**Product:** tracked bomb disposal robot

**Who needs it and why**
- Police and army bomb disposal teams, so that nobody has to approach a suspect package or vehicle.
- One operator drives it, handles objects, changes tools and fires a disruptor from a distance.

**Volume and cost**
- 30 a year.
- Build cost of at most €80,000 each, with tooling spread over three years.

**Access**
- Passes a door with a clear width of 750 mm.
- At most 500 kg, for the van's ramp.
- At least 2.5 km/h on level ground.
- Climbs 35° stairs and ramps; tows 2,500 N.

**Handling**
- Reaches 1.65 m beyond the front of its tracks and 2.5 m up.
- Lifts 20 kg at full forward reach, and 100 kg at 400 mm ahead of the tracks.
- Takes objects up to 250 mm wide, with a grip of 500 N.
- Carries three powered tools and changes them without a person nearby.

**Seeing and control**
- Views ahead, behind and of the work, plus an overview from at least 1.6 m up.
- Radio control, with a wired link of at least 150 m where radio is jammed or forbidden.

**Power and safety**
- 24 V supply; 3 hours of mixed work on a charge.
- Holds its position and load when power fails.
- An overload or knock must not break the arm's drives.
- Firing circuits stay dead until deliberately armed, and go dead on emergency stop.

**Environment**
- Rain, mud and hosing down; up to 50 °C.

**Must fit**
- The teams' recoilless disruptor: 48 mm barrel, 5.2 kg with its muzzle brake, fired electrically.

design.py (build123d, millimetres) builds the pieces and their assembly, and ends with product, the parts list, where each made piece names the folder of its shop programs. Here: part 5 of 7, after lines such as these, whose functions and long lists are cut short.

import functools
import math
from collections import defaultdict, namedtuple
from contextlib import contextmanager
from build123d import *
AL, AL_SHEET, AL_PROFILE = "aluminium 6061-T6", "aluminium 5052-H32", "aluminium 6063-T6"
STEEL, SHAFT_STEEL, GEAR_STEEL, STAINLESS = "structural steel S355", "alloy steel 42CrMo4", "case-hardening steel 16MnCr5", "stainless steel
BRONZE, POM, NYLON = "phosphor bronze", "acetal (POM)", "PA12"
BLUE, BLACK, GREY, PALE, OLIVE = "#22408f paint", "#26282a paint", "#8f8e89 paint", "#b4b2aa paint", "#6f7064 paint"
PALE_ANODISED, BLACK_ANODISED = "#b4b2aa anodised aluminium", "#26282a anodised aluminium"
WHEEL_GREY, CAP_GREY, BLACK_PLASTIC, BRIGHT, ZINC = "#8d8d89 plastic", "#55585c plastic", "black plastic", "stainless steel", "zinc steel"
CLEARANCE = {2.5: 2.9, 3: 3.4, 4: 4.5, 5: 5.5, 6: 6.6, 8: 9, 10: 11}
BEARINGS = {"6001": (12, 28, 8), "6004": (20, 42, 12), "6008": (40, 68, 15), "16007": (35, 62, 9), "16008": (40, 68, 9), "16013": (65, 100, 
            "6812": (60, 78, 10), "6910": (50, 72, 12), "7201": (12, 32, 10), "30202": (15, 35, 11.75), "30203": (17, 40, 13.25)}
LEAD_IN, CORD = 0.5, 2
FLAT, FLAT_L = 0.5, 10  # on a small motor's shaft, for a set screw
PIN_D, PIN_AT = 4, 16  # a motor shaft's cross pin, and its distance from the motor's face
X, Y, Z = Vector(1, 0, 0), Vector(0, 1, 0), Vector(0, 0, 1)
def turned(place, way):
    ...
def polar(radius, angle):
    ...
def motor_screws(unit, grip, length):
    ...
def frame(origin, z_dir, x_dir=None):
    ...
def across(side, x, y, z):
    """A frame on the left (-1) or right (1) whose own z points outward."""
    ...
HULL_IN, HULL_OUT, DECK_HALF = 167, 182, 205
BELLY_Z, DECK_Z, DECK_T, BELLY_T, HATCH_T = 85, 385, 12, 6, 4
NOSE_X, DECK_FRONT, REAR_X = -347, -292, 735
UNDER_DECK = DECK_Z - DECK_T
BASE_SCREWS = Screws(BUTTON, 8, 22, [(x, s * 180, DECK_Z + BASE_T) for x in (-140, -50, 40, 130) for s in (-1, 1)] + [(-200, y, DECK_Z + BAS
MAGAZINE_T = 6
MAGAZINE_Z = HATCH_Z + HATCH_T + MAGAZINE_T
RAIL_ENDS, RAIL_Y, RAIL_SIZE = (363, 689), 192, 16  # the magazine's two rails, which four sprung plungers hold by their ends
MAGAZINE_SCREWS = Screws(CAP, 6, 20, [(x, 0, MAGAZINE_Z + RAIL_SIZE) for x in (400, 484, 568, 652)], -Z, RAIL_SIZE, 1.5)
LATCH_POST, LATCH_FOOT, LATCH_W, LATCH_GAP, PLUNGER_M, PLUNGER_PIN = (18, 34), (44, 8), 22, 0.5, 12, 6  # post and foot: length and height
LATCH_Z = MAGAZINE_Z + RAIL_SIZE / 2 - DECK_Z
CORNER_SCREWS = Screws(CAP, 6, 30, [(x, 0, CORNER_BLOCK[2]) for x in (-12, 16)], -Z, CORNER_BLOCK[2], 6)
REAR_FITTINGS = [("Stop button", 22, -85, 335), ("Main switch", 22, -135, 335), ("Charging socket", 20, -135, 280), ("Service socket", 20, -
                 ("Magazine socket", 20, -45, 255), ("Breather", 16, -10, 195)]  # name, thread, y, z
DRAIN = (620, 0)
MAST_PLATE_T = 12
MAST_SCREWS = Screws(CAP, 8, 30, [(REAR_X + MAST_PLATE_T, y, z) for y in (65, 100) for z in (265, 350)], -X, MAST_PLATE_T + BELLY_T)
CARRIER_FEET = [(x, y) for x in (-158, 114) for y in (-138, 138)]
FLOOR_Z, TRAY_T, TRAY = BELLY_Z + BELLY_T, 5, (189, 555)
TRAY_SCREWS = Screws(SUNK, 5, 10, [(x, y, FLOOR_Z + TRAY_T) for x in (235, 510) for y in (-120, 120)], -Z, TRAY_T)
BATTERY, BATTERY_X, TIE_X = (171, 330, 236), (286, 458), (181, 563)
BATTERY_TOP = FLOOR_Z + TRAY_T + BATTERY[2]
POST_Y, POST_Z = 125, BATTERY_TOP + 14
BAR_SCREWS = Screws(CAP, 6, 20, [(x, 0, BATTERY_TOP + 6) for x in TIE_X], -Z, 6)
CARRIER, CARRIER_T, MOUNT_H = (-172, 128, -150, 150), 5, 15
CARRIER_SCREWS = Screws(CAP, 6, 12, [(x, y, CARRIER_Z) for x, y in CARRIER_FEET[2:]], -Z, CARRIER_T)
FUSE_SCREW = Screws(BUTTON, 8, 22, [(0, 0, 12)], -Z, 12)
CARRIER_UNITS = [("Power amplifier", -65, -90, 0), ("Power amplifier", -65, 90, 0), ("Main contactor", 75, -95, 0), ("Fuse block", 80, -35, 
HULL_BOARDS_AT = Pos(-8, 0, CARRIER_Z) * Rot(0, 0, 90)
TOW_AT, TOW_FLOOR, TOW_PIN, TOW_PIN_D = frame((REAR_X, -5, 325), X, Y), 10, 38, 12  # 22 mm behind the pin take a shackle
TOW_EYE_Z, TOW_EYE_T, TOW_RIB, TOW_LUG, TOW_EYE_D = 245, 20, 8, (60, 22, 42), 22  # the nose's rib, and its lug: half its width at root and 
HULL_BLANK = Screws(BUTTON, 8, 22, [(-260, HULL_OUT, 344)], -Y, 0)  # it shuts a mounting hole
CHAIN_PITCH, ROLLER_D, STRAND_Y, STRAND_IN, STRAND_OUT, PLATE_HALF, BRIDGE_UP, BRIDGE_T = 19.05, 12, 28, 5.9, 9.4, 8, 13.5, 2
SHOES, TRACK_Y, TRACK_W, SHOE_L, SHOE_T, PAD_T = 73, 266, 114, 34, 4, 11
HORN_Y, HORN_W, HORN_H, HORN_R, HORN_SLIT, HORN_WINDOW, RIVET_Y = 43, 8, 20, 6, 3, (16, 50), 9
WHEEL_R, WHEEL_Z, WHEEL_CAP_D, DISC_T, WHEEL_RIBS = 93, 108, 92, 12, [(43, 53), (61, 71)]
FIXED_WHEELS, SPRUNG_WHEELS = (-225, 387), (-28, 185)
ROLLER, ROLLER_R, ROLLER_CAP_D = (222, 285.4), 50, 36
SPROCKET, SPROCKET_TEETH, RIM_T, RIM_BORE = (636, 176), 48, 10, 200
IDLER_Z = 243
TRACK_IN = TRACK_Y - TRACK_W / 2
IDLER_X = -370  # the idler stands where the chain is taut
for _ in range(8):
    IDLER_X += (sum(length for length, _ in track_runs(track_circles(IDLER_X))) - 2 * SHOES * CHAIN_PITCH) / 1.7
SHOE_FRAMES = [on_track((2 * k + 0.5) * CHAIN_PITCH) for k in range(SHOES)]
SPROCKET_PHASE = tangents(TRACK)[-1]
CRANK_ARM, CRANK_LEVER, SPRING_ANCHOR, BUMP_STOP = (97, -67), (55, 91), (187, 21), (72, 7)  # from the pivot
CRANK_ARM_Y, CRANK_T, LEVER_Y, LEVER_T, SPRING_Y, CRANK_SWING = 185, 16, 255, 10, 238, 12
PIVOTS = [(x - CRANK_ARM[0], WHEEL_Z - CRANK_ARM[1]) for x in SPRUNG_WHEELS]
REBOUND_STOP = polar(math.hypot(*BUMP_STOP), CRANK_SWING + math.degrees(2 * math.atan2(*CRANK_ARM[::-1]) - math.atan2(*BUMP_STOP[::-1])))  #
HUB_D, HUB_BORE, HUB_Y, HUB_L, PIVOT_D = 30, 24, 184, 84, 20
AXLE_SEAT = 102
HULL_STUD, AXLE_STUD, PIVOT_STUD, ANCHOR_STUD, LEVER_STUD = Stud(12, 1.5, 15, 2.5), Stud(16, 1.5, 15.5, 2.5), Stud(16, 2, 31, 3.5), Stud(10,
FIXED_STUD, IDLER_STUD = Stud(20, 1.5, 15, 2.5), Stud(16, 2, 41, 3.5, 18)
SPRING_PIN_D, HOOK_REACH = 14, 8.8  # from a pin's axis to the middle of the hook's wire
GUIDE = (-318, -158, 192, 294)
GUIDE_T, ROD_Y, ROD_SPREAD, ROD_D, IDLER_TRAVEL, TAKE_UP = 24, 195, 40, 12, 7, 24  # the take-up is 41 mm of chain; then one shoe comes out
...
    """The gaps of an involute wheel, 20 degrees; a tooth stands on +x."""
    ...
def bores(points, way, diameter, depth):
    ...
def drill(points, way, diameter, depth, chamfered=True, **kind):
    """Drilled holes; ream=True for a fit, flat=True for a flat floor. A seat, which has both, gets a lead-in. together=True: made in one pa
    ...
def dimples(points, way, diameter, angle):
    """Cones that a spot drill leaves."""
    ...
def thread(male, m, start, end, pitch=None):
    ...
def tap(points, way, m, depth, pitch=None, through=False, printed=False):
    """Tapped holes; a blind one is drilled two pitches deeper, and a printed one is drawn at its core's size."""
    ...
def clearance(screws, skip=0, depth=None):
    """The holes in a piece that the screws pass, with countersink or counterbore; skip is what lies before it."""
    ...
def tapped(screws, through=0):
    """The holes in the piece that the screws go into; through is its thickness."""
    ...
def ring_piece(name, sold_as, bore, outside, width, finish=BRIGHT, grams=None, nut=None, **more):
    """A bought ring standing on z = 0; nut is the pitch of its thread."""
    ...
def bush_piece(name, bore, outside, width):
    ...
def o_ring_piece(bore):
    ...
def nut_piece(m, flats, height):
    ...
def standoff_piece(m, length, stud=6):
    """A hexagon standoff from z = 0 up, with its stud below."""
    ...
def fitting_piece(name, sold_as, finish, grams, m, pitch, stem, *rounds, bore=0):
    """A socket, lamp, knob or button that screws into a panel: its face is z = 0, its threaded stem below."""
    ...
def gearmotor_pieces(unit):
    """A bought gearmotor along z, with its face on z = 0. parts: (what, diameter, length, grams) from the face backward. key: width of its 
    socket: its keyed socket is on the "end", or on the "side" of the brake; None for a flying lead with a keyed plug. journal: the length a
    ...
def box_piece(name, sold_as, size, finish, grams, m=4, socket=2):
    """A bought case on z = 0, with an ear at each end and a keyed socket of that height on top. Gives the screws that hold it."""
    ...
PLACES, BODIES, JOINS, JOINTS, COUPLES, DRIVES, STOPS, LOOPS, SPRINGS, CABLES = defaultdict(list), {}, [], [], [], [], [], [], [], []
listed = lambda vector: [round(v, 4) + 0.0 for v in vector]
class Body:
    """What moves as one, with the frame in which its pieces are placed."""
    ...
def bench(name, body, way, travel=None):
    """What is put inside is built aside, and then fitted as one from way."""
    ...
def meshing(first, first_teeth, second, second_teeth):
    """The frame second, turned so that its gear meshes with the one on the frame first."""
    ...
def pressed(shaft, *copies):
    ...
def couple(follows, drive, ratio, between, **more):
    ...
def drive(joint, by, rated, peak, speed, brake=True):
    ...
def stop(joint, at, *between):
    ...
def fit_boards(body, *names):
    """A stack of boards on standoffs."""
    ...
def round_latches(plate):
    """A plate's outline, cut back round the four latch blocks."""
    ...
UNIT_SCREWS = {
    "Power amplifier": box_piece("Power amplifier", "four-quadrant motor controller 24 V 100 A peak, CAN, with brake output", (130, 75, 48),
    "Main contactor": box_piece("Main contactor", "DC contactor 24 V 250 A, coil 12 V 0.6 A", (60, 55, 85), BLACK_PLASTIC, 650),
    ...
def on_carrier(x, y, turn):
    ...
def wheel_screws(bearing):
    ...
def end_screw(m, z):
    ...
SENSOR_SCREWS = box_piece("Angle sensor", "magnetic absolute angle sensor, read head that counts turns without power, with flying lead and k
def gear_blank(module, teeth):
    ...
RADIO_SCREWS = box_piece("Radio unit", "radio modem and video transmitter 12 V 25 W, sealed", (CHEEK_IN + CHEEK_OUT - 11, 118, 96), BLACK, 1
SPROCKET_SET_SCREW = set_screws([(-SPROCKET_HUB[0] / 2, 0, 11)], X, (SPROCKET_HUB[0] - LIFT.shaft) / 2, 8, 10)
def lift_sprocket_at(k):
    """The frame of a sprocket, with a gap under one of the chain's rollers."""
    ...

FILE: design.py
ring_piece("Rear thrust bearing", "needle thrust bearing AXK 1024 with washers", GRIP.shaft + 0.05, 24, THRUST_T, grams=8)
ring_piece("Link bush", "wrapped bronze bush 8 x 10 x 16", LINK_PIN + 0.04, LINK_PIN + 2, LINK_T, "bronze", 4, material=BRONZE)
ring_piece("Thrust bearing", "needle thrust bearing AXK 1226 with washers", JAW_SCREW_D, 26, THRUST_T, grams=9)
ring_piece("Roll seal", "radial shaft seal 55 x 72 x 6 NBR", 55, 72, 6, "black rubber", 10, material="rubber NBR")


# ---- Pan-tilt head
gearmotor_pieces(HEAD_MOTOR)
ring_piece("Circlip 25", "circlip DIN 471, 25 x 1.2", *CIRCLIP, "blackened steel")  # its gap and lugs are left out


@made("Head socket", AL, BLACK)
def make_head_socket():
    with BuildPart() as p:
        revolve(profile([(0, 0), (SOCKET_D - 6, 0, LEAD_IN), (SOCKET_D - 6, KNOB_Z - 12), (SOCKET_D + 4, KNOB_Z - 12, 1), (SOCKET_D + 4, SOCKET_H, 1), (SPIGOT_D, SOCKET_H, 1), (SPIGOT_D, SOCKET_FLOOR), (0, SOCKET_FLOOR)]))
        clearance(SOCKET_SCREWS)
        drill([(*SPIGOT_KEY, 0)], Z, 4, SOCKET_FLOOR, ream=True)
        tap([(-SOCKET_D / 2 - 2, 0, KNOB_Z)], X, 8, 13, through=True)
        tap([(SOCKET_D / 2 - 3, 0, SOCKET_CABLE_Z)], -X, 12, 9, 1.5, through=True)
    return p.part


@bought("Angled gland", "angled cable gland M12 x 1.5, swivelling", BRIGHT, 35)
def make_angled_gland():
    """Its stem points down z, its outlet along x."""
    bend, outlet = GLAND_BEND
    with BuildPart() as p:
        revolve(steps((12, 0), (15, bend), start=-6))
        extrude(hexagon(16), 4)
        with Locations((0, 0, bend)):
            Sphere(8.5)
        with Locations(frame((0, 0, bend), X)):
            add(revolve(steps((15, 12), (18, 17), (15, 28), (18, outlet)), mode=Mode.PRIVATE))
        bores([(0, 0, -6)], Z, 7, bend + 8)
        bores([(outlet, 0, bend)], -X, 7, outlet)
        thread(True, 12, (0, 0, 0), (0, 0, -6), 1.5)
    return p.part


@bought("Star knob", "star knob 32 with M8 x 20 screw", "#5a3028 plastic", 25)
def make_star_knob():
    """Its tip is z = 0."""
    with BuildPart() as p:
        revolve(steps((8, 20), (14, 30)))
        extrude(on(Z, 30, disc(32) - [disc(12, *polar(18, 72 * k)) for k in range(5)]), 10)
        thread(True, 8, (0, 0, 0), (0, 0, 20))
    return p.part


@made("Head spigot", STAINLESS, BLACK)
def make_head_spigot():
    """The pan gear is cut on it; the head's cable runs in its bore. Its z = 0 is the yoke's underside."""
    (z0, z1), tip, (bore, _, width) = PAN_FACE, gear_blank(1, PAN_TEETH[0]), BEARINGS["6805"]
    seat, end = SOCKET_H - YOKE_Z, PAN_BEARINGS[1] + width
    with BuildPart() as p:
        revolve(profile([(14, seat - SPIGOT_L, 1), (SPIGOT_D - 0.05, seat - SPIGOT_L, 1), (SPIGOT_D - 0.05, seat), (NECK_D, seat, LEAD_IN), (NECK_D, z0), (tip, z0), (tip, z1), (28.5, z1), (28.5, PAN_BEARINGS[0]), (bore, PAN_BEARINGS[0]),
                         (bore, end), (CIRCLIP[0], end), (CIRCLIP[0], end + 1.3), (bore, end + 1.3), (bore, end + 3, LEAD_IN), (14, end + 3, 1)]))
        extrude(on(Z, z0, tooth_gaps(1, PAN_TEETH[0])), z1 - z0, mode=Mode.SUBTRACT)
        drill([(*SPIGOT_KEY, seat - SPIGOT_L)], Z, 4.1, 8)
    return p.part


@made("Pan pinion", BRONZE, "bronze")
def make_pan_pinion():
    width, tip = PAN_FACE[1] - PAN_FACE[0], gear_blank(1, PAN_TEETH[1])
    with BuildPart() as p:
        revolve(profile([(HEAD_MOTOR.shaft, 0), (tip, 0), (tip, width), (PINION_HUB_D, width), (PINION_HUB_D, PINION_L, LEAD_IN), (HEAD_MOTOR.shaft, PINION_L)]))
        extrude(tooth_gaps(1, PAN_TEETH[1]), width, mode=Mode.SUBTRACT)
        tapped(PINION_SET_SCREW, (PINION_HUB_D - HEAD_MOTOR.shaft) / 2 + FLAT)
    return p.part


@made("Yoke base", AL, BLACK)
def make_yoke_base():
    (_, seat, width), motor_y = BEARINGS["6805"], PAN_MOTOR_AT.position.Y
    with BuildPart() as p:
        extrude(rect(-YOKE_DEPTH / 2, YOKE_DEPTH / 2, -YOKE_HALF, YOKE_HALF, 2), YOKE_BASE)
        extrude(disc(52) + disc(31, 0, motor_y), PAN_MOTOR_Z - 4, mode=Mode.SUBTRACT)
        extrude(on(Z, YOKE_BASE, slot((0, -53), (0, motor_y), 12)), -9, mode=Mode.SUBTRACT)
        drill([(0, 0, PAN_MOTOR_Z - 4)], Z, seat, PAN_BEARINGS[0] + width - PAN_MOTOR_Z + 4, flat=True, ream=True)
        drill([(0, 0, YOKE_BASE)], -Z, seat, YOKE_BASE - PAN_BEARINGS[1], flat=True, ream=True)
        drill([(0, 0, YOKE_BASE)], -Z, seat - 5, YOKE_BASE, flat=True)
        drill([(0, motor_y, YOKE_BASE)], -Z, 29, YOKE_BASE - PAN_MOTOR_Z, flat=True)
        drill([(0, motor_y, YOKE_BASE)], -Z, HEAD_MOTOR.pilot + 0.05, YOKE_BASE, ream=True)
        clearance(motor_screws(HEAD_MOTOR, 4, 10).moved(PAN_MOTOR_AT))
        clearance(LEG_SCREWS)
        for screws in YOKE_LID_SCREWS:
            tapped(screws)
    return p.part


def yoke_lid(half, *holes):
    with BuildPart() as p:
        extrude(rect(-YOKE_DEPTH / 2, YOKE_DEPTH / 2, -half, half, 2) - [*holes, *(disc(CLEARANCE[3], x, y) for x, y, _ in YOKE_LID_SCREWS[0].points)], YOKE_LID_T)
    return p.part


@made("Yoke lid", AL_SHEET, BLACK)
def make_yoke_lid():
    return yoke_lid(YOKE_HALF - LEG_T - 0.3)


@made("Yoke floor", AL_SHEET, BLACK)
def make_yoke_floor():
    return yoke_lid(YOKE_HALF, disc(NECK_D + 0.8), *(disc(8.5, x, y) for x, y, _ in LEG_SCREWS.points))


@made("Yoke leg", AL, BLACK)
def make_yoke_leg():
    (_, seat, width), inner, half = BEARINGS["6801"], YOKE_HALF - LEG_T, YOKE_DEPTH / 2
    with BuildPart() as p:
        extrude(on(Y, inner, outline([(-half, YOKE_BASE), (half, YOKE_BASE), (half, TILT_Z + half, half), (-half, TILT_Z + half, half)])), LEG_T)
        drill([(0, inner, TILT_Z)], Y, seat, width, flat=True, ream=True)
        drill([(0, inner, TILT_Z)], Y, seat - 3, LEG_T - 2, flat=True)
        drill([(0, inner + 8.5, YOKE_BASE)], Z, 6.5, TILT_Z - YOKE_BASE - 7)
        tapped(LEG_SCREWS._replace(points=[p for p in LEG_SCREWS.points if p[1] > 0]))
    return p.part


@made("Camera shell", AL, BLACK)
def make_camera_shell():
    wall, height = SHELL_ROOM[0] / 2, SHELL_ROOM[1]
    with BuildPart() as p:
        revolve(profile([(ZOOM_D, SHELL_NOSE, LEAD_IN), (50, SHELL_NOSE), (SHELL_D, SHELL_NOSE + 20), (SHELL_D, SHELL_REAR), (ZOOM_D, SHELL_REAR)]))
        extrude(on(Z, -20, rect(-wall, wall, -height / 2, height / 2, 6.5)), SHELL_REAR + 20, mode=Mode.SUBTRACT)
        for s in (-1, 1):
            extrude(on(Z, SHELL_NOSE, rect(*sorted((s * SHELL_FLAT, s * SHELL_D)), -20, 20)), SHELL_REAR - SHELL_NOSE, mode=Mode.SUBTRACT)
        drill([(SHELL_FLAT, 0, 0)], -X, HEAD_MOTOR.pilot + 0.05, SHELL_FLAT - wall, ream=True)
        drill([(-SHELL_FLAT, 0, 0)], X, 12, SHELL_FLAT - wall, ream=True)
        drill([(s * 12, SHELL_D / 2, TWIN_LEAD_X) for s in (-1, 1)], -Y, 4, 28)
        clearance(motor_screws(HEAD_MOTOR, SHELL_FLAT - wall, 10).moved(TILT_MOTOR_AT).within(ALONG_HAND))
        tapped(SHELL_SCREWS.within(ALONG_HAND))
        tapped(TWIN_SCREWS.within(ALONG_HAND))
        tapped(ZOOM_SET_SCREW, (SHELL_D - ZOOM_D) / 2 + 0.5)
    return p.part


@made("Shell cap", AL, BLACK)
def make_shell_cap():
    with BuildPart() as p:
        revolve(profile([(0, SHELL_REAR), (SHELL_D - 2, SHELL_REAR), (SHELL_D - 2, SHELL_REAR + SHELL_SCREWS.grip, 2), (0, SHELL_REAR + SHELL_SCREWS.grip)]))
        clearance(SHELL_SCREWS.within(ALONG_HAND))
    return p.part


@made("Tilt pin", STAINLESS, BRIGHT)
def make_tilt_pin():
    gap, (bore, _, width) = YOKE_HALF - LEG_T - SHELL_FLAT, BEARINGS["6801"]
    with BuildPart() as p:
        revolve(profile([(5, -5), (12.04, -5, LEAD_IN), (12.04, 0), (22, 0, LEAD_IN), (22, gap - 1, LEAD_IN), (14.5, gap - 1), (14.5, gap), (bore, gap), (bore, gap + width, LEAD_IN), (5, gap + width)]))
    return p.part


@made("Tilt hub", STAINLESS, BRIGHT)
def make_tilt_hub():
    """It holds the tilt motor's shaft fast in the right leg"""
    (_, seat, width), gap = BEARINGS["6801"], YOKE_HALF - LEG_T - SHELL_FLAT - 0.5
    with BuildPart() as p:
        revolve(profile([(HEAD_MOTOR.shaft, -gap, LEAD_IN), (TILT_HUB_D, -gap, LEAD_IN), (TILT_HUB_D, 0), (seat + 0.04, 0), (seat + 0.04, width - 0.2, LEAD_IN), (HEAD_MOTOR.shaft, width - 0.2)]))
        tapped(HUB_SET_SCREW, (TILT_HUB_D - HEAD_MOTOR.shaft) / 2 + FLAT)
    return p.part


@made("Lamp housing", AL, BLACK)
def make_lamp_housing():
    front, rear = TWIN_X
    with BuildPart() as p:
        extrude(on(X, front, eased(rect(-TWIN_Y, TWIN_Y, TWIN_Z - TWIN_D / 2, TWIN_Z + 10) + [disc(TWIN_D, s * TWIN_Y, TWIN_Z) for s in (-1, 1)], 6.5, (-3.5, TWIN_Z + 10), (3.5, TWIN_Z + 10)) - disc(SHELL_D)), rear - front)
        drill([(front, s * TWIN_Y, TWIN_Z) for s in (-1, 1)], X, LAMP_D, 50, flat=True, ream=True)
        drill([(TWIN_LEAD_X, s * 12, 35) for s in (-1, 1)], Z, 4, 12)
        clearance(TWIN_SCREWS, depth=TWIN_SCREWS.grip + 1)
        tapped(TWIN_SET_SCREWS, (TWIN_D - LAMP_D) / 2 + 0.5)
    return p.part


@bought("Zoom camera", "sealed colour camera 12 V with 18x zoom and microphone, 40 mm barrel", "#14161c plastic", 190)
def make_zoom_camera():
    with BuildPart() as p:
        revolve(profile([(0, SHELL_NOSE + 3), (30, SHELL_NOSE + 5), (34, SHELL_NOSE + 1), (ZOOM_D, SHELL_NOSE + 1, LEAD_IN), (ZOOM_D, -52, 1), (22, -52), (22, -30), (0, -30)]))
    return p.part


@made("Head plate", AL, BLACK)
def make_head_plate():
    with BuildPart() as p:
        extrude(on(Z, FORE_TOP, rect(*HEAD_PLATE, 8)), HEAD_PLATE_T)
        clearance(HEAD_PLATE_SCREWS)
        tapped(SOCKET_SCREWS.moved(Pos(*HEAD_AT, FORE_TOP + HEAD_PLATE_T)), HEAD_PLATE_T)
    return p.part


# ---- Mast
def square(size, radius=0):
    return rect(-size / 2, size / 2, -size / 2, size / 2, radius)


@made("Mast tube", AL_PROFILE, BLACK)
def make_mast_tube():
    with BuildPart() as p:
        extrude(on(Z, MAST_FOOT, square(MAST[0], MAST_CORNER) - square(MAST_BORE)), MAST_TOP - MAST_FOOT)
        for pegs, screws in zip(MAST_GUIDE_SCREWS, MAST_PLUG_SCREWS):
            tapped(pegs, MAST[1])
            clearance(screws)
        tapped(CARRIER_END_SCREWS.moved(MAST_CARRIER_AT), MAST[1])
        tap([(0, -MAST[0] / 2, MAST_FOOT + 35)], Y, 16, MAST[1], 1.5, through=True)
    return p.part


@made("Mast plate", AL, BLACK)
def make_mast_plate():
    with BuildPart() as p:
        extrude(on(X, REAR_X, rect(*MAST_PLATE, 6)), MAST_PLATE_T)
        clearance(MAST_SCREWS, depth=MAST_PLATE_T)
    return p.part


@made("Inner mast", AL_PROFILE, BLACK_ANODISED)
def make_inner_mast():
    size, wall = INNER_MAST
    with BuildPart() as p:
        extrude(on(Z, INNER_FOOT, square(size, MAST_CORNER) - square(size - 2 * wall, MAST_CORNER - wall)), MAST_CAP - INNER_FOOT)
        for screws in MAST_SLIDE_SCREWS:
            tapped(screws, wall)
    return p.part


@made("Mast cap", AL, BLACK_ANODISED)
def make_mast_cap():
    with BuildPart() as p:
        extrude(on(Z, MAST_CAP, square(MAST[0] - 4, 4)), MAST_CAP_T)
        clearance(RAM_SCREWS[1])
        tapped(SOCKET_SCREWS.moved(Pos(0, 0, MAST_CAP + MAST_CAP_T)), MAST_CAP_T)
    return p.part


def mast_bush(outside, inside):
    return square(outside, 1) - square(inside, MAST_CORNER)


@made("Mast guide", POM, BLACK_PLASTIC)
def make_mast_guide():
    with BuildPart() as p:
        extrude(on(Z, MAST_TOP - 20, mast_bush(MAST_BORE, INNER_MAST[0] + 2 * MAST_PLAY)), 20)
        extrude(on(Z, MAST_TOP, mast_bush(MAST[0] + 2, INNER_MAST[0] + 2 * MAST_PLAY)), 6)
        for screws in MAST_GUIDE_SCREWS:
            drill([Vector(*p) + screws.way * MAST[1] for p in screws.points], screws.way, screws.m + 0.2, (MAST_BORE - INNER_MAST[0]) / 2 - MAST_PLAY)
    return p.part


@made("Mast slide", POM, "white plastic")
def make_mast_slide():
    with BuildPart() as p:
        extrude(on(Z, INNER_FOOT, mast_bush(MAST_BORE - 2 * MAST_PLAY, INNER_MAST[0])), 25)
        for screws in MAST_SLIDE_SCREWS:
            clearance(screws)
    return p.part


@made("Mast plug", AL, BLACK)
def make_mast_plug():
    with BuildPart() as p:
        extrude(on(Z, MAST_FOOT, square(MAST_BORE, 2)), MAST_PLUG_T)
        clearance(RAM_SCREWS[0])
        for screws in MAST_PLUG_SCREWS:
            tapped(screws)
    return p.part


RAM = "in-line linear actuator 24 V 60 W, 500 N, 550 mm stroke, self-locking, with end switches"


@bought("Mast actuator case", RAM, "aluminium", 1700)
def make_mast_actuator_case():
    low = RAM_TOP - 10 - MAST_STROKE - 20
    with BuildPart() as p:
        revolve(profile([(0, MAST_FOOT + MAST_PLUG_T), (RAM_D, MAST_FOOT + MAST_PLUG_T, 1), (RAM_D, RAM_TOP, 1), (16.1, RAM_TOP), (16.1, RAM_TOP - 10), (26.1, RAM_TOP - 10), (26.1, low), (0, low)]))
        tapped(RAM_SCREWS[0])
    return p.part


@bought("Mast actuator rod", RAM, "chrome", 500)
def make_mast_actuator_rod():
    piston = RAM_TOP - 10 - MAST_STROKE
    with BuildPart() as p:
        revolve(steps((26, piston), (16, MAST_CAP), start=piston - 20))
        tapped(RAM_SCREWS[1])
    return p.part


# ---- Fibre drum and tool magazine
MODEM_SCREWS = box_piece("Fibre modem", "fibre converter for video and data 12 V 10 W", (130, 70, 45), "aluminium", 450)
fitting_piece("Fibre outlet", "cable outlet M20 with bend guard", ZINC, 70, 20, 1.5, 8, (28, 8), (20, 30), (13, 70), bore=6)


@made("Magazine base", AL_SHEET, BLACK)
def make_magazine_base():
    with BuildPart() as p:
        extrude(on(Z, MAGAZINE_Z - MAGAZINE_T, round_latches(rect(*MAGAZINE_BASE, 6))), MAGAZINE_T)
        clearance(DRUM_FOOT_SCREWS)
        for screws in (MODEM_SCREWS.moved(MODEM_AT), *(MAGAZINE_SCREWS.moved(Pos(0, s * RAIL_Y, 0)) for s in (-1, 1))):
            tapped(screws, MAGAZINE_T)
    return p.part


@made("Magazine rail", AL, BLACK)
def make_magazine_rail():
    with BuildPart() as p:
        extrude(on(Z, MAGAZINE_Z, rect(*RAIL_ENDS, -RAIL_SIZE / 2, RAIL_SIZE / 2)), RAIL_SIZE)
        clearance(MAGAZINE_SCREWS)
        for x, way in zip(RAIL_ENDS, (X, -X)):
            drill([(x, 0, DECK_Z + LATCH_Z)], way, PLUNGER_PIN + 0.1, 9)
    return p.part


def drum_side(side):
    line = [(DRUM_REAR, MAGAZINE_Z), (DRUM_REAR, DRUM_LINE[1][1] + 1, 95), (DRUM_LINE[2][0] - 0.5, DRUM_LINE[2][1] + 1, 95), (DRUM_FRONT - 1, DRUM_LINE[3][1] + 0.4, 6), (DRUM_FRONT - 1, MAGAZINE_Z)]
    with BuildPart() as p:
        extrude(on(Y, min(side * DRUM_IN, side * DRUM_HALF), outline(line)), DRUM_SIDE_T)
        clearance(REEL_SCREWS[side > 0])
        tapped(DRUM_FOOT_SCREWS._replace(points=[q for q in DRUM_FOOT_SCREWS.points if q[1] * side > 0 and q[0] < DRUM_REAR]))
    return p.part


@made("Box side", AL_SHEET, BLACK)
def make_box_side():
    """It stands behind the drum's side and carries the shelf; the two are alike."""
    with BuildPart() as p:
        extrude(on(Y, -DRUM_SIDE_T / 2, rect(DRUM_REAR + 0.5, BOX_REAR, MAGAZINE_Z, UNDER_SHELF)), DRUM_SIDE_T)
        for screws in (DRUM_FOOT_SCREWS, SHELF_SCREWS, BOX_SCREWS):
            tapped(screws._replace(points=[(x, 0, z) for x, y, z in screws.points if y > 0 and x > DRUM_REAR]))
    return p.part


@made("Left drum side", AL_SHEET, BLACK)
def make_left_drum_side():
    return drum_side(-1)


@made("Right drum side", AL_SHEET, BLACK)
def make_right_drum_side():
    return drum_side(1)

@made("Drum hood", AL_SHEET, BLACK)
def make_drum_hood():
    with BuildPart() as p:
        extrude(on(Y, -DRUM_IN, strip(DRUM_LINE, HOOD_T, 3)), 2 * DRUM_IN)
    return p.part


@made("Box cover", AL_SHEET, BLACK)
def make_box_cover():
    with BuildPart() as p:
        extrude(on(X, BOX_REAR, rect(-DRUM_HALF, DRUM_HALF, MAGAZINE_Z, UNDER_SHELF)), SIDE_T)
        clearance(BOX_SCREWS)
        for spot, m in ((FIBRE_OUTLET, 20), (MAGAZINE_GLAND, 16)):
            tap([(BOX_REAR + SIDE_T, *spot)], -X, m, SIDE_T, 1.5, through=True)
    return p.part


FIBRE_REEL = "fibre reel 200 m with winding gear motor 24 V 40 W and rotary joint"


@bought("Reel axle", FIBRE_REEL, "steel", 2200)
def make_reel_axle():
    with BuildPart() as p:
        revolve(steps((40, 19.9 - DRUM_IN), (30, DRUM_IN - 59.9), (70, DRUM_IN), start=-DRUM_IN))
        for screws in REEL_SCREWS:
            tapped(screws.within(frame((REEL[0], 0, REEL[1]), Y, X)))
    return p.part


@bought("Reel drum", FIBRE_REEL, BLACK_PLASTIC, 6500)
def make_reel_drum():
    with BuildPart() as p:
        revolve(steps((REEL_D, 24 - DRUM_IN), (REEL_D - 16, DRUM_IN - 64), (REEL_D, DRUM_IN - 60), bore=30.1, start=20 - DRUM_IN))
    return p.part


LEVEL_WIND = "level wind: lead screw axis, stroke 252, with gear motor 24 V 6 W, encoder and a fairlead of four 24 mm rollers"


@bought("Level wind rail", LEVEL_WIND, "aluminium", 520)
def make_level_wind_rail():
    """Its end blocks stop the carriage; the long one holds the motor."""
    (width, height), (first, last) = WIND_RAIL, WIND_TRAVEL
    across_rail = lambda y0, y1: rect(WIND_X - width / 2, WIND_X + width / 2, y0, y1)
    with BuildPart() as p:
        extrude(on(Z, UNDER_SHELF, across_rail(*WIND_ENDS)), -height)
        extrude(on(Z, UNDER_SHELF - height, across_rail(WIND_ENDS[0], first - WIND_CARRIAGE / 2), across_rail(last + WIND_CARRIAGE / 2, WIND_ENDS[1])), -12)
        extrude(on(Y, WIND_ENDS[0], *[rect(WIND_X + s * width / 2 - 3, WIND_X + s * width / 2 + 3, UNDER_SHELF - 14, UNDER_SHELF - 9) for s in (-1, 1)]), WIND_ENDS[1] - WIND_ENDS[0], mode=Mode.SUBTRACT)
        clearance(WIND_SCREWS)
    return p.part


@bought("Level wind carriage", LEVEL_WIND, BLACK_PLASTIC, 110)
def make_level_wind_carriage():
    """Its middle is y = 0; the fibre passes through its eye."""
    (width, height), eye = WIND_RAIL, FIBRE_OUTLET[1]
    section = lambda half, z0, z1: rect(WIND_X - half, WIND_X + half, z0, z1)
    with BuildPart() as p:
        extrude(on(Y, -WIND_CARRIAGE / 2, section(width / 2 + 3, eye - 10, UNDER_SHELF - 9.1) - section(width / 2 + 0.1, UNDER_SHELF - height - 0.1, UNDER_SHELF - 13.9)
                   - section(width / 2 - 2.9, UNDER_SHELF - height, UNDER_SHELF)), WIND_CARRIAGE)
        extrude(on(X, WIND_X - width, rect(-12, 12, eye - 6, eye + 6, 5)), 2 * width, mode=Mode.SUBTRACT)
    return p.part


def holder_at(x, y, turn):
    return Pos(x, y, SHELF_Z) * Rot(0, 0, turn)


@made("Magazine shelf", AL, BLACK)
def make_magazine_shelf():
    with BuildPart() as p:
        extrude(on(Z, UNDER_SHELF, rect(DRUM_LINE[0][0] + 2, BOX_REAR + SIDE_T, -240, 286, 10)), SHELF_T)
        clearance(SHELF_SCREWS)
        for _, *where in HOLDERS:
            clearance(FRAME_SCREWS.moved(holder_at(*where)))
        tapped(WIND_SCREWS, SHELF_T)
    return p.part


@made("Holder frame", AL, "#5b5c5a paint")
def make_holder_frame():
    """An L with a pad for the fork at each end."""
    pad = lambda x, drop=0: tuple((SLOPE * Pos(x, 0, -FORK_T - drop)).position)[::2]
    upper, lower = FRAME_PADS
    with BuildPart() as p:
        extrude(on(Y, -FRAME_T / 2, outline([(0, 0), (pad(lower + 15)[0], 0, 3), pad(lower + 15), pad(lower - 12), pad(lower - 12, 22), (pad(lower - 12, 22)[0], 22, 3), (22, 22, 6), (22, pad(upper + 14, 8)[1], 3), pad(upper + 14), pad(upper - 22)])), FRAME_T)
        tapped(FRAME_SCREWS._replace(points=[(x, 0, z) for x, y, z in FRAME_SCREWS.points if y > 0]))
        tapped(FORK_SCREWS._replace(points=[(x, 0, 0) for x in FRAME_PADS]).moved(SLOPE))
    return p.part


@made("Holder fork", AL, "#5b5c5a paint")
def make_holder_fork():
    (top, bottom, _, half), (width, end) = FORK, FORK_SLOT
    mouth = [(top, width / 2 + 10), (top + 25, width / 2), (end, width / 2, 2)]
    with BuildPart() as p:
        extrude(outline([(top, -half, 4), (bottom, -half, 6), (bottom, half, 6), (top, half, 4), *mouth, *[(q[0], -q[1], *q[2:]) for q in mouth[::-1]]]), -FORK_T)
        clearance(FORK_SCREWS)
        tap([(x, y, 0) for x, y in DETENTS], -Z, 8, FORK_T, through=True)
    return p.part


@made("Tool cradle", AL, "#45474d paint")
def make_tool_cradle():
    """The block that the gripper takes by its pegs; its T slides down the fork's slot, with its grooves flared at the end that leads."""
    (width, end), (flare, catch) = FORK_SLOT, FLARE
    neck, foot = width / 2 - 2.2, width / 2 + 6
    groove = outline([(CRADLE_FROM, 0), (end - flare, 0), (end, catch), (end, -GROOVE - catch), (end - flare, -GROOVE), (CRADLE_FROM, -GROOVE)])
    with BuildPart() as p:
        extrude(rect(CRADLE_FROM, end, -CRADLE_HALF, CRADLE_HALF), CRADLE_T)
        extrude(rect(CRADLE_FROM, end, -foot, foot), -GROOVE - CRADLE_FOOT)
        extrude(Sketch([on(Y, y, groove) for y in (-CRADLE_HALF, neck)]), CRADLE_HALF - neck, mode=Mode.SUBTRACT)
        clearance(TOOL_SCREWS)
        for s in (-1, 1):
            drill([(x, s * CRADLE_HALF, CRADLE_T / 2) for x in CRADLE_PEGS], -Y * s, PEG_D, PEG_IN + 2, ream=True)
        dimples([(x, y, 0) for x, y in DETENTS], Z, *DETENT_SEAT)
    return p.part


@made("Tool peg", STAINLESS, BRIGHT)
def make_tool_peg():
    """Its point finds the finger's hole from 4 mm off."""
    seat = PEG_D + 0.03
    with BuildPart() as p:
        revolve(profile([(0, -PEG_IN), (seat, -PEG_IN, LEAD_IN), (seat, PEG_OUT - 7), (2.5, PEG_OUT), (0, PEG_OUT)]))
    return p.part


@bought("Ball detent", "ball spring plunger M8 x 16, 45 N", BRIGHT, 4)
def make_ball_detent():
    """Its face is z = 0."""
    with BuildPart() as p:
        revolve(sleeve(0, 8, -16, 0, LEAD_IN))
        with Locations((0, 0, -0.75)):
            Sphere(DETENT_BALL / 2)
        extrude(on(Z, -16, hexagon(4)), 3, mode=Mode.SUBTRACT)
        thread(True, 8, (0, 0, 0), (0, 0, -16))
    return p.part


def power_tool(length, pack, height, *rounds, rods=()):
    """A cordless tool's body with its battery on top; rounds are its nose, from the body's lower end."""
    start, top = 10, 2 * TOOL_AXIS - CRADLE_T
    with BuildPart() as p:
        extrude(on(X, start, rect(-38, 38, CRADLE_T, top, 10)), length)
        extrude(Sketch([on(Y, y, rect(start + 15, start + length - 15, TOOL_AXIS - 14, top - 14, 4)) for y in (-38, 36)]), 2, mode=Mode.SUBTRACT)  # sunk side panels
        extrude(on(Z, top, rect(*pack, -33, 33, 14)), height, taper=12)
        extrude(on(Z, top + height, *[disc(7, pack[0] + 20 + (pack[1] - pack[0] - 40) * k / 3, y) for k in range(4) for y in (-21, 21)]), 2.5)  # the cover's screw heads
        extrude(on(X, start + length, *[disc(8, y, TOOL_AXIS + z) for y in (-29, 29) for z in (-29, 29)]), 4)  # and the nose's
        with Locations(frame((start + length, 0, TOOL_AXIS), X)):
            add(revolve(profile([(0, 0), *rounds, (0, rounds[-1][1])]), mode=Mode.PRIVATE))
        extrude(on(Y, -50, *[disc(16, x, TOOL_AXIS + 8) for x in (95, 120)]), 100)
        for y, z in rods:
            extrude(on(X, -28, disc(18, y, z)), 130)
        tapped(TOOL_SCREWS)
    return p.part


@bought("Drill", "cordless drill attachment with battery and radio trigger", "#55585c plastic", 3100)
def make_drill():
    return power_tool(200, (25, 190), 6, (68, 0), (62, 28), (46, 34), (44, 62), (40, 64), (38, 118), (30, 132))


@bought("Cutter", "cordless cable cutter attachment with battery and radio trigger", "#3b3d41 plastic", 2900)
def make_cutter():
    return power_tool(160, (15, 115), 22, (44, 0), (44, 22), (30, 26), (30, 82), (48, 86), (48, 126), (40, 130))


@bought("Window breaker", "spring-loaded window breaker attachment with battery and radio trigger", "#2c2e31 plastic", 2400)
def make_window_breaker():
    return power_tool(140, (15, 100), 26, (50, 0), (50, 40), (22, 46), (22, 100), (4, 118), rods=[(40, TOOL_AXIS + 28), (-20, TOOL_AXIS)])


# ---- The hull is welded first
hull = Body("hull")
belly = hull.put("Hull belly")
hull_sides = [hull.put("Hull side", Pos(0, y, 0), Y * s, weld=belly) for s, y in ((-1, -HULL_IN - HULL_OUT), (1, 0))]
deck = hull.put("Deck", weld=[*hull_sides, belly])  # all seams are welded through, and tight
for s in (-1, 1):
    hull.put("Deck skirt", Pos(0, s * (DECK_HALF - 2), UNDER_DECK), Y * s, weld=deck)
tow_block = hull.at(TOW_AT).put("Tow block", weld=belly)
hull.put("Tow eye", Pos(NOSE_X, 0, TOW_EYE_Z), -X, weld=belly)
hull.at(TOW_AT).pin(TOW_PIN_D, 70, (0, 0, TOW_PIN), -Y, tow_block)
hull.screw(HULL_BLANK, HULL_BLANK._replace(points=[(x, -y, z) for x, y, z in HULL_BLANK.points], way=Y))


def fit_wheel(name, carrier, place, axle, roller=False):
    """A wheel with its hub, two bearings, washer and cap on the axle at place."""
    wheel, code = Body(name, place).joint(name, carrier, Z * turned(place, Z).Y), "6001" if roller else "6004"
    with bench(name, wheel, Z):
        tyre = wheel.put("Return roller" if roller else "Road wheel")
        hub = wheel.put("Roller hub" if roller else "Wheel hub", way=-Z, press=tyre)
        wheel.screw(wheel_screws(code))
        pressed(axle, wheel.bearing(code, 0, carrier, wheel, -Z, hub), wheel.bearing(code, AXLE_SEAT - BEARINGS[code][2], carrier, wheel, Z, hub))
    end = Body(carrier.name, place)
    end.put("Roller washer" if roller else "Axle washer", Pos(0, 0, AXLE_SEAT))
    end.screw(end_screw(5 if roller else 8, AXLE_SEAT))
    with bench(name + " cap", wheel, Z, 20):
        wheel.put("Roller cap" if roller else "Wheel cap", Pos(0, 0, TRACK_W - 5), press=tyre)
        wheel.put(o_ring_piece((ROLLER_CAP_D if roller else WHEEL_CAP_D) - 2 * CORD), Pos(0, 0, TRACK_W - 2.5), -Z, 10)
    return name, tyre


def fit_crank(name, s, x, z):
    crank, pivot = Body(name, Pos(x, 0, z)).joint(name, hull, -Y, range=[0, CRANK_SWING]), hull.at(across(s, x, HULL_OUT, z))
    plate_at = lambda y, t: Pos(0, y if s > 0 else -y - t, 0)
    bush = ring_piece("Crank bush", "wrapped bronze bush 20 x 23 x 20", PIVOT_D, HUB_BORE - 1, 20, "bronze", 16, material=BRONZE)
    pivot.put("Crank pivot")
    pivot.put(nut_piece(PIVOT_STUD.m, 24, 14.8), frame((0, 0, HULL_IN - HULL_OUT), -Z), -Z, 40)
    with bench(name, crank, Y * s):
        hub = crank.put("Crank hub", across(s, 0, HUB_Y, 0))
        arm = crank.put("Crank arm", plate_at(CRANK_ARM_Y, CRANK_T), Y * -s, weld=hub)
        crank.put("Crank lever", plate_at(LEVER_Y, LEVER_T), Y * s, weld=hub)
        for y, way in ((HUB_Y, -s), (HUB_Y + HUB_L - 20, s)):
            crank.put(bush, across(s, 0, y, 0), Y * way, press=hub)
        axle = crank.put("Wheel axle", across(s, CRANK_ARM[0], CRANK_ARM_Y + CRANK_T, CRANK_ARM[1]), Y * s)
    pivot.put("Axle washer", Pos(0, 0, HUB_Y - HULL_OUT + HUB_L + 0.2))
    pivot.screw(end_screw(8, HUB_Y - HULL_OUT + HUB_L + 0.2))
    for angle, (a, b) in ((CRANK_SWING, BUMP_STOP), (0, REBOUND_STOP)):
        stop(name, angle, arm, hull.put("Bump stop", across(s, x + a, HULL_OUT, z + b), Y * s))
    return crank, axle


def hook_spring(name, s, x, z):
    top, foot = (Vector(x + a, s * SPRING_Y, z + b) for a, b in (CRANK_LEVER, SPRING_ANCHOR))
    along = (top - foot).normalized()
    below = Z.cross(along).cross(along).normalized()
    spring = hull.put("Wheel spring", frame(foot - along * HOOK_REACH, along, below), [*([below * -30] if x < 0 else [below * 30, along * -30]), Y * 150 * s])
    Body(name).put("Spring pin", across(-s, top.X, -LEVER_Y, top.Z), [Y * -32 * s, Z * 40, Y * 150 * s])
    hull.put("Spring anchor", across(s, foot.X, HULL_OUT, foot.Z), Y * s)
    SPRINGS.append({"copy": spring, "from": ["hull", listed(foot - along * HOOK_REACH)], "to": [name, listed(top + along * HOOK_REACH)]})


def fit_tensioner(name, s):
    middle = Pos(0, 0, IDLER_Z)
    flip = Location() if s > 0 else middle * Rot(180, 0, 0) * middle.inverse()
    side = hull.at(flip)
    block = side.put("Tensioner block", Pos(0, HULL_OUT, 0), Y)
    side.screw(GUIDE_SCREWS)
    rods = [frame((GUIDE[0], ROD_Y, IDLER_Z + k * ROD_SPREAD), -X, Y) for k in (-1, 1)]
    side.put_all("Tensioner rod", rods, -X)
    slider = Body(name, flip * Pos(0, ROD_Y, IDLER_Z)).joint(name, hull, X, "slide", range=[0, IDLER_TRAVEL])
    for rod in rods:
        spring = side.put("Idler spring", rod, -X)
        SPRINGS.append({"copy": spring, "from": ["hull", side.at(rod).point(0, 0, 0)], "to": [name, side.at(rod).point(0, 0, IDLER_SPRING["fitted_length"])]})
    tee = slider.put("Idler slider", way=-X)
    nuts, _ = (side.put_all(nut_piece(ROD_D, 18, 10.8), [rod * Pos(0, 0, GUIDE[0] - SLIDER_BAR[0] + z) * Rot(0, 0, 30) for rod in rods], -X) for z in (0, 10.8))  # they set and lock the track's slack
    stop(name, 0, tee, nuts[0])
    stop(name, IDLER_TRAVEL, tee, block)
    axle = slider.put("Idler axle", across(1, IDLER_X, SLIDER_OUT - ROD_Y, 0), Y)
    slider.put(nut_piece(IDLER_STUD.m, 24, 14.8), frame((IDLER_X, HULL_OUT + TONGUE_PLAY - ROD_Y, 0), -Y), -Y, 40)
    return slider, axle


def fit_track_drive(name, s):
    fixed = hull.at(across(s, SPROCKET[0], HULL_OUT, SPROCKET[1]))
    sprocket = Body(name, fixed.place * Rot(0, 0, -s * SPROCKET_PHASE)).joint(name, hull, Z * s)
    with bench(name + " drive", fixed, Z):
        housing = fixed.put("Drive housing")
        outboard = fixed.bearing("6008", DRIVE_BEARINGS[1], sprocket, hull, Z, housing)
        fixed.put(ring_piece("Drive seal", "radial shaft seal 48 x 68 x 8 NBR", 48, 68, 8, "black rubber", 25, material="rubber NBR"), Pos(0, 0, DRIVE_NOSE - 8), press=housing)
        shaft = sprocket.put("Drive shaft")  # a tube through the empty inboard seat backs the inner ring
        inboard = fixed.bearing("6008", DRIVE_BEARINGS[0], sprocket, hull, -Z, housing)  # pressed on both rings, with housing and shaft backed
        pressed(shaft, outboard, inboard)
        sprocket.put(ring_piece("Lock nut M40", "slotted lock nut KM8, M40 x 1.5", 40, 58, 9, grams=85, nut=1.5), Pos(0, 0, DRIVE_BEARINGS[0] - 9), -Z)
        motor = fixed.at(Pos(0, 0, GEARBOX_FACE) * Rot(0, 0, -s * 90)).gearmotor(TRACTION, sprocket, s * (90 - SPROCKET_PHASE))  # its socket faces up
        fixed.screw(GEARBOX_SCREWS)
    fixed.screw(HOUSING_SCREWS)
    with bench(name + " wheel", sprocket, Z):
        rims = [sprocket.put("Inner sprocket rim", Pos(0, 0, RIM_Z[0]))]
        sprocket.put("Sprocket spacer")
        rims.append(sprocket.put("Outer sprocket rim", Pos(0, 0, RIM_Z[1])))
        sprocket.put("Sprocket cover")
        sprocket.screw(RIM_SCREWS)
    sprocket.screw(HUB_SCREWS)
    drive(name, motor, 125, 300, 320)  # 2.55 N m x 55 x 0.9; 3 km/h; 3,000 N of pull or a 45 degree slope take 240 N m of each, for minutes
    return rims


for s, hand in ((-1, "left"), (1, "right")):
    wheels = []
    for k, (x, z) in enumerate(PIVOTS):
        crank, axle = fit_crank(f"{hand} crank {k + 1}", s, x, z)
        wheels.append((f"{hand} wheel {k + 2}", crank, across(s, x + CRANK_ARM[0], TRACK_IN, WHEEL_Z), axle))
    slider, axle = fit_tensioner(f"{hand} tensioner", s)
    wheels.append((f"{hand} idler", slider, across(s, IDLER_X, TRACK_IN, IDLER_Z), axle))
    for k, x in zip((1, 4), FIXED_WHEELS):
        wheels.append((f"{hand} wheel {k}", hull, across(s, x, TRACK_IN, WHEEL_Z), hull.put("Fixed axle", across(s, x, HULL_OUT, WHEEL_Z), Y * s)))
    roller = fit_wheel(f"{hand} roller", hull, across(s, ROLLER[0], TRACK_IN, ROLLER[1]), hull.put("Roller axle", across(s, ROLLER[0], HULL_OUT, ROLLER[1]), Y * s), True)
    for k, (x, z) in enumerate(PIVOTS):
        hook_spring(f"{hand} crank {k + 1}", s, x, z)
    rims = fit_track_drive(f"{hand} sprocket", s)
    spools = [fit_wheel(*wheel) for wheel in wheels] + [roller]
    track = hull.at(Pos(0, s * TRACK_Y, 0))  # the chain and its shoes run round the wheels; here they stand with the hull
    chain = track.copy("Track chain")
    track.step([chain], None, in_place="wound")
    for place in SHOE_FRAMES:
        link = track.at(place * Pos(0, 0, BRIDGE_UP))
        shoe = link.put("Track shoe", travel=30)
        link.put_all("Track rivet", [Pos(0, k * RIVET_Y, SHOE_T) for k in (-1, 1)], travel=10)
        link.put("Track pad", Pos(0, 0, SHOE_T), travel=10, glue=shoe)
    for k, (name, tyre) in enumerate(spools):
        COUPLES.append({"follows": name, "drive": f"{hand} sprocket", "between": [tyre, rims[k % 2]], "belt": chain})

# ---- Supply
for name, m, y, z in REAR_FITTINGS:
    hull.fitting(name, frame((REAR_X, y, z), X), m, 1.5, BELLY_T) if m >= 20 else hull.put(name, frame((REAR_X, y, z), X), X)
hull.put("Drain plug", frame((*DRAIN, BELLY_Z), -Z), -Z, 20)
hull.put_all("Rubber mount", [Pos(x, y, FLOOR_Z) for x, y in CARRIER_FEET])
hull.put_all("Carrier stud", [Pos(x, y, FLOOR_Z + MOUNT_H) for x, y in CARRIER_FEET[:2]])
with bench("electronics", hull, [X * 360, Z * 400]):
    hull.put("Electronics carrier")
    for name, *where in CARRIER_UNITS:
        hull.boxed(name, UNIT_SCREWS[name], on_carrier(*where))
    fit_boards(hull.at(HULL_BOARDS_AT), "Axis board", "Axis board", "Axis board")
hull.screw(CARRIER_SCREWS)
hull.put("Battery tray")
hull.screw(TRAY_SCREWS)
hull.put_all(standoff_piece(6, BATTERY_TOP - FLOOR_Z), [Pos(x, 0, FLOOR_Z) * Rot(0, 0, 30) for x in TIE_X])
hull.put_all("Battery", [Pos(x, 0, FLOOR_Z + TRAY_T) for x in BATTERY_X])
hull.put("Battery bar")
hull.screw(BAR_SCREWS)
hull.boxed("Terminal fuse", FUSE_SCREW, Pos(BATTERY_X[1], -POST_Y, POST_Z))


def fit_clutch(body, wheel, wheel_place, lining, spring):
    """Builds a slip clutch round the wheel, which it gives. Under overload the wheel slips on its hub; here they are one body"""
    body.put("Clutch hub")
    body.put(lining, Pos(0, 0, CLUTCH_FLANGE))
    copy = Body(body.name, wheel_place).put(wheel, way=turned(wheel_place.inverse() * body.place, Z))
    body.put(lining, Pos(0, 0, PRESSURE_AT - LINING_T))
    body.put("Pressure ring")
    body.put(spring, Pos(0, 0, SPRING_AT))
    body.put("Lock nut M30", Pos(0, 0, SPRING_AT + DISC_SPRINGS[spring][-1]))
    return copy


def fit_pod(body, grip, length):
    with bench(f"camera pod {len(PLACES['Camera pod']) + 1}", body, -X):
        body.put("Camera pod")
        body.put_all("Lamp", [frame((LAMP_L + 1, s * POD_LAMP_Y, POD_AXIS), -X) for s in (-1, 1)], -X, 40)
        body.put("Driving camera", frame((41, 0, POD_AXIS), -X), -X, 45)
        body.screw(*POD_SET_SCREWS)
    body.screw(pod_screws(grip, length))


def fit_antenna(body, side, name, wall):
    bracket = body.at(ANTENNA_AT[side])
    bracket.put("Antenna bracket")
    bracket.screw(ANTENNA_SCREWS)
    bracket.put_all(nut_piece(4, 7, 3.2), [Pos(x, y, -wall - 3.2) for x, y, _ in ANTENNA_SCREWS.points], -Z, 10)
    bracket.fitting(name, frame((0, 24, 27), Y), 12, 1, SIDE_T)


# ---- Slewing base
turret = Body("turret").joint("turret", hull, range=[-205, 205])
slew_place = meshing(Location(), SLEW_TEETH, SLEW_MOTOR_AT, SLEW_PINION)
slew_pinion = Body("turret pinion", slew_place).joint("turret pinion", hull)
with bench("slewing base", hull, Z):
    base_plate = hull.put("Turret base")
    hull.at(BRIDGE_AT).put(bush_piece("Base bush", *SLEW_BUSHES[0]), Pos(0, 0, -SLEW_BUSHES[0][2]), -Z, press=base_plate)
    slew_motor = hull.at(SLEW_MOTOR_AT).gearmotor(SLEW, slew_pinion, (SLEW_MOTOR_AT.inverse() * slew_place).orientation.Z)
    hull.at(SLEW_MOTOR_AT).screw(SLEW_MOTOR_SCREWS)
    pinion = slew_pinion.put("Slewing pinion", Pos(0, 0, SLEW_FACE[0] - DECK_Z))
    bridge = hull.at(BRIDGE_AT)
    for spot in BRIDGE_DOWELS:
        bridge.pin(8, 20, spot, Z, base_plate)
    with bench("pinion bridge", hull, Z):
        bridge.put(bush_piece("Bridge bush", *SLEW_BUSHES[1]), Pos(0, 0, BRIDGE_UNDER), -Z, press=bridge.put("Pinion bridge"))
    bridge.screw(BRIDGE_SCREWS)
    for level in (0, SLEW_SENSOR_LIFT // 2):
        hull.at(SLEW_SENSOR_AT).put_all(standoff_piece(3, SLEW_SENSOR_LIFT // 2), [Pos(x, y, level) for x, y, _ in SENSOR_SCREWS.points])
    hull.boxed("Angle sensor", SENSOR_SCREWS, SLEW_SENSOR_AT * Pos(0, 0, SLEW_SENSOR_LIFT))
    hull.step([hull.copy("Slewing ring outer"), turret.copy("Slewing ring inner")], Z)
    hull.screw(RING_SCREWS)

hull.screw(BASE_SCREWS)
for x, y in CORNER_AT:
    hull.boxed("Corner block", CORNER_SCREWS, Pos(x, y, BASE_Z))


def fit_worm_stage(name, sizes, stage, case, wheel_joint, side, clutch):
    """The worm's rear bearing, then the wheel in the clutch that clutch() builds; the worm is screwed in past the wheel, and takes its second bearing, plug and pinion. Gives the pinion."""
    axis = stage.at(sizes.axis)
    worm = Body(name, axis.place).joint(name, stage)
    rear = axis.bearing(sizes.bearing, sizes.shoulder, worm, stage, -Z, case)
    with bench(name + " clutch", stage, Y * side):
        wheel = clutch(f"{sizes.name} worm wheel", stage.place * frame((0, 0, 0), Y, Z))
    copy = worm.copy(f"{sizes.name} worm")
    worm.step([copy], -Z, 140, lead=sizes.lead, at=worm.point(0, 0, 0))
    pressed(copy, rear, axis.bearing(sizes.bearing, -sizes.shoulder - BEARINGS[sizes.bearing][2], worm, stage, -Z, case))
    mouth = axis.at(Pos(0, 0, sizes.front))
    mouth.put("Bearing plug" if sizes.plug else "Bearing cap", way=-Z, travel=20)
    if not sizes.plug:
        mouth.screw(BEARING_CAP_SCREWS)
    pinion = worm.put(sizes.pinion, sizes.pinion_at, Z, 30)
    worm.pin(*sizes.pin, (0, 0, sizes.pin_at), Y, pinion)
    couple(name, wheel_joint, -sizes.teeth, (copy, wheel))
    return pinion


def fit_pinion_motor(name, unit, mount, screws, mate, teeth, piece_name="Spur pinion", own_teeth=SPUR_TEETH, travel=None):
    """A gearmotor on the frame mount, with a pinion that meshes with the gear on the frame mate. Gives the motor and the pinion."""
    rotor = Body(name, meshing(mate, teeth, mount.place, own_teeth)).joint(name, mount)
    motor = mount.gearmotor(unit, rotor, (mount.place.inverse() * rotor.place).orientation.Z, travel)
    mount.screw(screws)
    if unit.key:
        return motor, rotor.put(piece_name, glue=motor[1])
    pinion = rotor.put(piece_name, Pos(0, 0, PIN_AT - SPUR_HUB / 2))
    rotor.pin(PIN_D, 20, (0, 0, PIN_AT), X, pinion)
    return motor, pinion


def fit_stage_motor(name, unit, sizes, stage, length, pinion, travel=None):
    return fit_pinion_motor(name, unit, stage.at(sizes.motor_at), motor_screws(unit, CASE_PLATE, length), stage.place * sizes.axis * sizes.pinion_at, sizes.spur, pinion, sizes.spur, travel)


def build_upper_arm():
    """The upper arm with the elbow's drive: gearmotor, spur pair, worm, slip clutch, and three spur stages up to the elbow shaft."""
    stage = upper.at(ELBOW_STAGE)
    shell = upper.put("Upper arm", way=Y)
    dowels = [upper.pin(10, FOOT_DOWEL_L, (x, ARM_HALF + FOOT_DOWEL_OUT - FOOT_DOWEL_L / 2, z), Y, shell) for x, z in FOOT_DOWELS]
    upper.put("Arm foot plate", way=Y, press=dowels)
    for (x, z), (bush, _) in zip(GEAR_SHAFTS, SHAFT_BUSHES):
        upper.put(bush, frame((x, HEAD_FLOOR, z), -Y), Y, press=shell)
        upper.put("Thrust washer", frame((x, HEAD_FLOOR, z), Y), Y, glue=shell)
    for z in DUCT_HOLES:  # the leads are potted in them
        upper.grommet(frame((-ARM_DEPTH / 2, 0, z), -X), DUCT_HOLE_D, ARM_WALL, shell)
    axis = fore.at(frame((0, 0, 0), Y, X))
    ring = axis.bearing(ELBOW_BEARING, -ARM_HALF, fore, upper, -Z, shell)
    upper.put("Bearing retainer", way=-Y)
    upper.screw(RETAINER_SCREWS)
    with bench("elbow shaft", axis, -Z):
        shaft = axis.put("Elbow shaft", Pos(0, 0, FORE_RIGHT), -Z, press=ring)
        for x, z in ELBOW_DOWELS:
            fore.pin(8, 20, (x, FORE_RIGHT + ELBOW_FLANGE_T - 10, z), -Y, shaft)
    wheels = [axis.put("Elbow gear")]
    axis.step([axis.copy("Spiral ring", Pos(0, 0, ELBOW_TRAIN[0].y1))], None, in_place="wound")
    shafts = [axis]
    for name, mesh, (x, z) in zip(("elbow layshaft", "elbow middle shaft", "elbow clutch shaft"), ELBOW_TRAIN, GEAR_SHAFTS):
        shafts.append(Body(name, meshing(shafts[-1].place, mesh.wheel, UPPER * frame((x, 0, z), Y, X), mesh.pinion)).joint(name, upper))
    _, lay, middle, last = shafts
    lay.put("Layshaft")
    pinions = [lay.put("Elbow pinion")]
    last.put("Gear shaft")
    last.put("Gear spacer", Pos(0, 0, GEAR_Y))
    for x, z in CASE_DOWELS:
        stage.pin(8, 12, (x, CASE_FOOT, z), Y, shell)
    with bench("elbow gearing", upper, Y):
        case = stage.put("Elbow gear case")
        worm_pinion = fit_worm_stage("elbow worm", ELBOW_WORM, stage, case, last.name, 1, lambda *wheel: fit_clutch(last.at(Pos(0, 0, CLUTCH_Y)), *wheel, "Sintered lining", "Disc spring"))
        with bench("elbow motor", stage, X):
            stage.put("Elbow motor plate")
            motor, motor_pinion = fit_stage_motor("elbow motor", BEND, ELBOW_WORM, stage, 20, "Spur pinion")
        couple("elbow motor", "elbow worm", 1, (motor_pinion, worm_pinion))
        stage.screw(CASE_PLATE_SCREWS)
    stage.screw(CASE_SCREWS)
    middle.put("Gear shaft")
    pinions += [middle.put("Middle pinion"), last.put("Clutch pinion")]
    wheels += [lay.put("Layshaft gear"), middle.put("Middle gear")]
    for follower, leader, sense, mesh, pair in zip(shafts[1:], ("elbow", lay.name, middle.name), (1, -1, -1), ELBOW_TRAIN, zip(pinions, wheels)):
        couple(follower.name, leader, sense * mesh.wheel / mesh.pinion, pair)
    upper.put("Harness cassette", way=Y)
    axis.put("Pole ring", Pos(0, 0, ARM_SPLIT - 9), glue=shaft)
    for x, z in COVER_DOWELS:
        upper.pin(8, 20, (x, ARM_SPLIT - 2, z), Y, shell)
    drive("elbow", motor, 570, 740, 10.8)  # 0.8 N m x 5 x 30 x 11.07 at 43 %; the clutch sets the peak
    upper.put_all("Arm post", [frame((x, ARM_FLOOR, z), Y) for x, z in ARM_POSTS], Y)
    upper.screw(ARM_POST_SCREWS[0])
    with bench("upper arm cover", upper, Y):
        cover = upper.put("Upper arm cover")
        for (x, z), (_, bush) in zip(GEAR_SHAFTS, SHAFT_BUSHES):
            upper.put(bush, frame((x, ARM_SPLIT, z), Y), -Y, press=cover)
            upper.put("Thrust washer", frame((x, ARM_SPLIT, z), -Y), -Y, glue=cover)
        upper.put("Elbow bush", frame((0, ARM_SPLIT, UPPER_L), Y), -Y, press=cover)
        upper.boxed("Angle sensor", SENSOR_SCREWS, ELBOW_SENSOR_AT)
    upper.screw(ARM_COVER_SCREWS, ARM_POST_SCREWS[1], CASSETTE_SCREWS)
    spacer = ring_piece("Spacer 4x12", "spacer sleeve 4.3 x 7 x 12", 4.3, 7, DUCT[1] - DUCT[2])
    upper.put_all(spacer, [frame((-ARM_DEPTH / 2, y, z), -X) for _, y, z in DUCT_SCREWS.points], -X)
    upper.put("Duct cap", way=Z, travel=8, glue=upper.put("Cable duct", way=-X))
    upper.screw(DUCT_SCREWS)
    upper.put_all("Arm bumper", [frame((-ARM_DEPTH / 2 - DUCT[1], 0, z), -X) for z in BUMPERS], -X)
    for name, screws in (("Junction box", JUNCTION_SCREWS), ("Carrier bracket", BRACKET_SCREWS)):
        upper.put(name, way=-X)
        upper.screw(screws)
    upper.boxed("Carrier end", CARRIER_END_SCREWS, CARRIER_END_AT)
    return shell


# ---- The turret's frame is built round the upper arm, and set on the slewing ring
upper = Body("upper arm", UPPER).joint("shoulder", turret, -Y, range=[UPPER_LEAN - 85, UPPER_LEAN + 144])  # from upright
fore = Body("forearm", FORE).joint("elbow", upper, -Y, range=[-198, 22])  # 110 either side of a bend of 55 degrees
reducer = turret.at(REDUCER_AT)
lift_input = Body("shoulder input", REDUCER_AT).joint("shoulder input", turret)
lift_rotor = Body("shoulder motor", BELL_AT).joint("shoulder motor", turret)
with bench("turret frame", turret, Z):
    turret.put("Turret floor")
    turret.put("Right cheek")
    turret.screw(CHEEK_SCREWS[1])
    reducer_parts = [reducer.copy("Reducer case"), Body("upper arm", REDUCER_AT).copy("Reducer flange"), lift_input.copy("Reducer input shaft")]
    reducer.step(reducer_parts, Z)
    reducer.screw(REDUCER_SCREWS)
    with bench("upper arm", upper, -Y):
        arm_shell = build_upper_arm()
    upper.screw(FOOT_SCREWS)  # they draw the arm's dowels into the flange, so that its bearing takes no force
    foot = upper.at(frame((0, -ARM_HALF, 0), -Y, X))
    trunnion = foot.put("Trunnion", press=arm_shell)
    with bench("left cheek", turret, -Y):
        pressed(trunnion, foot.bearing("6812", CHEEK_IN - ARM_HALF, upper, turret, -Z, turret.put("Left cheek")))
    turret.screw(CHEEK_SCREWS[-1])
    with bench("slewing gear", turret, -Z):
        slew_gear = turret.put("Slewing gear")
        turret.put("Turret pole ring", Pos(0, 0, SLEW_FACE[1] + 0.4), glue=slew_gear)
    couple("turret pinion", "turret", -SLEW_TEETH / SLEW_PINION, (pinion, slew_gear))
    turret.screw(SLEW_GEAR_SCREWS)
    foot.put("Pole ring", Pos(0, 0, CHEEK_OUT + 2 - ARM_HALF), glue=trunnion)
    turret.boxed("Angle sensor", SENSOR_SCREWS, SHOULDER_SENSOR_AT)
turret.screw(FLOOR_SCREWS)
drive("turret", slew_motor, 390, 600, 15)  # 0.48 N m x 410 x 50 / 17 at 68 %
turret.boxed("Video switch", UNIT_SCREWS["Video switch"], VIDEO_AT)
with bench("shoulder motor", turret, Y):
    turret.put("Motor bell", BELL_AT)
    lift_motor = turret.at(BELL_AT * Pos(0, 0, BELL_L - BELL_END)).gearmotor(LIFT, lift_rotor, (BELL_AT.inverse() * lift_sprocket_at(1)).orientation.Z)
    turret.at(BELL_AT * Pos(0, 0, BELL_L - BELL_END)).screw(LIFT_MOTOR_SCREWS)
turret.at(BELL_AT).put_all("Washer M6", [Pos(x, y, z - WASHER_T) for x, y, z in BELL_SCREWS.points], travel=80)
turret.at(BELL_AT).screw(BELL_SCREWS)
with bench("shoulder clutch", lift_input, Z):
    big_sprocket = fit_clutch(lift_input.at(Pos(0, 0, REDUCER_L + 2)), "Clutch sprocket", lift_sprocket_at(0), "Friction lining", "Light disc spring")
lift_input.boxed("Axle washer", end_screw(8, 0), Pos(0, 0, REDUCER_L + 2 + CLUTCH_L))
small_sprocket = Body(lift_rotor.name).boxed("Shoulder sprocket", SPROCKET_SET_SCREW, lift_sprocket_at(1))
lift_chain = turret.copy("Shoulder chain", LIFT_CHAIN_AT)
turret.step([lift_chain], None, in_place="wound")
couple("shoulder input", "shoulder", -REDUCER_RATIO, reducer_parts[:0:-1], unit=True)
COUPLES.append({"follows": "shoulder motor", "drive": "shoulder input", "between": [small_sprocket, big_sprocket], "belt": lift_chain})
drive("shoulder", lift_motor, 1500, 2100, 8.8)  # 1.27 N m x 35 x 19 / 13 x 40 at 80 % is 2,080; the reducer sets the rating, the clutch the peak
fit_boards(turret.at(CONTROLLER_AT), "Controller board")
for place in ARM_AMPLIFIERS:
    turret.boxed("Power amplifier", UNIT_SCREWS["Power amplifier"], place)
turret.boxed("Arm fuse block", UNIT_SCREWS["Arm fuse block"], ARM_FUSES_AT)
with bench("front camera", turret, -X):
    recess = turret.put("Camera recess")
    for s, y in ((-1, -RECESS_HALF - HOOD_T), (1, RECESS_HALF)):
        turret.put("Recess end", Pos(0, y, 0), Y * s, weld=recess)
    turret.grommet(FRONT_POD_AT * POD_GROMMET, 6, HOOD_T, recess)
    fit_pod(turret.at(FRONT_POD_AT), HOOD_T, 10)
turret.screw(*RECESS_SCREWS.values())
turret.put("Turret front", way=-X)
turret.screw(FRONT_FLOOR_SCREWS, *FRONT_CHEEK_SCREWS.values(), FRONT_BLANKS)
turret.put("Accessory socket", frame((TURRET_FRONT, *FRONT_SOCKET), -X), -X)
turret.put("Cable gland", frame((TURRET_FRONT, *WHIP_GLAND), -X), -X, 25)
with bench("channel cover", turret, [Z * 10, X * 400]):
    turret.put("Channel cover")
    turret.fitting("Carrier foot", CARRIER_FOOT, CARRIER_GLAND, 1.5, HOOD_T)
turret.screw(CHANNEL_SCREWS, CHANNEL_TOP_SCREWS)
turret.boxed("Radio unit", RADIO_SCREWS, RADIO_AT)
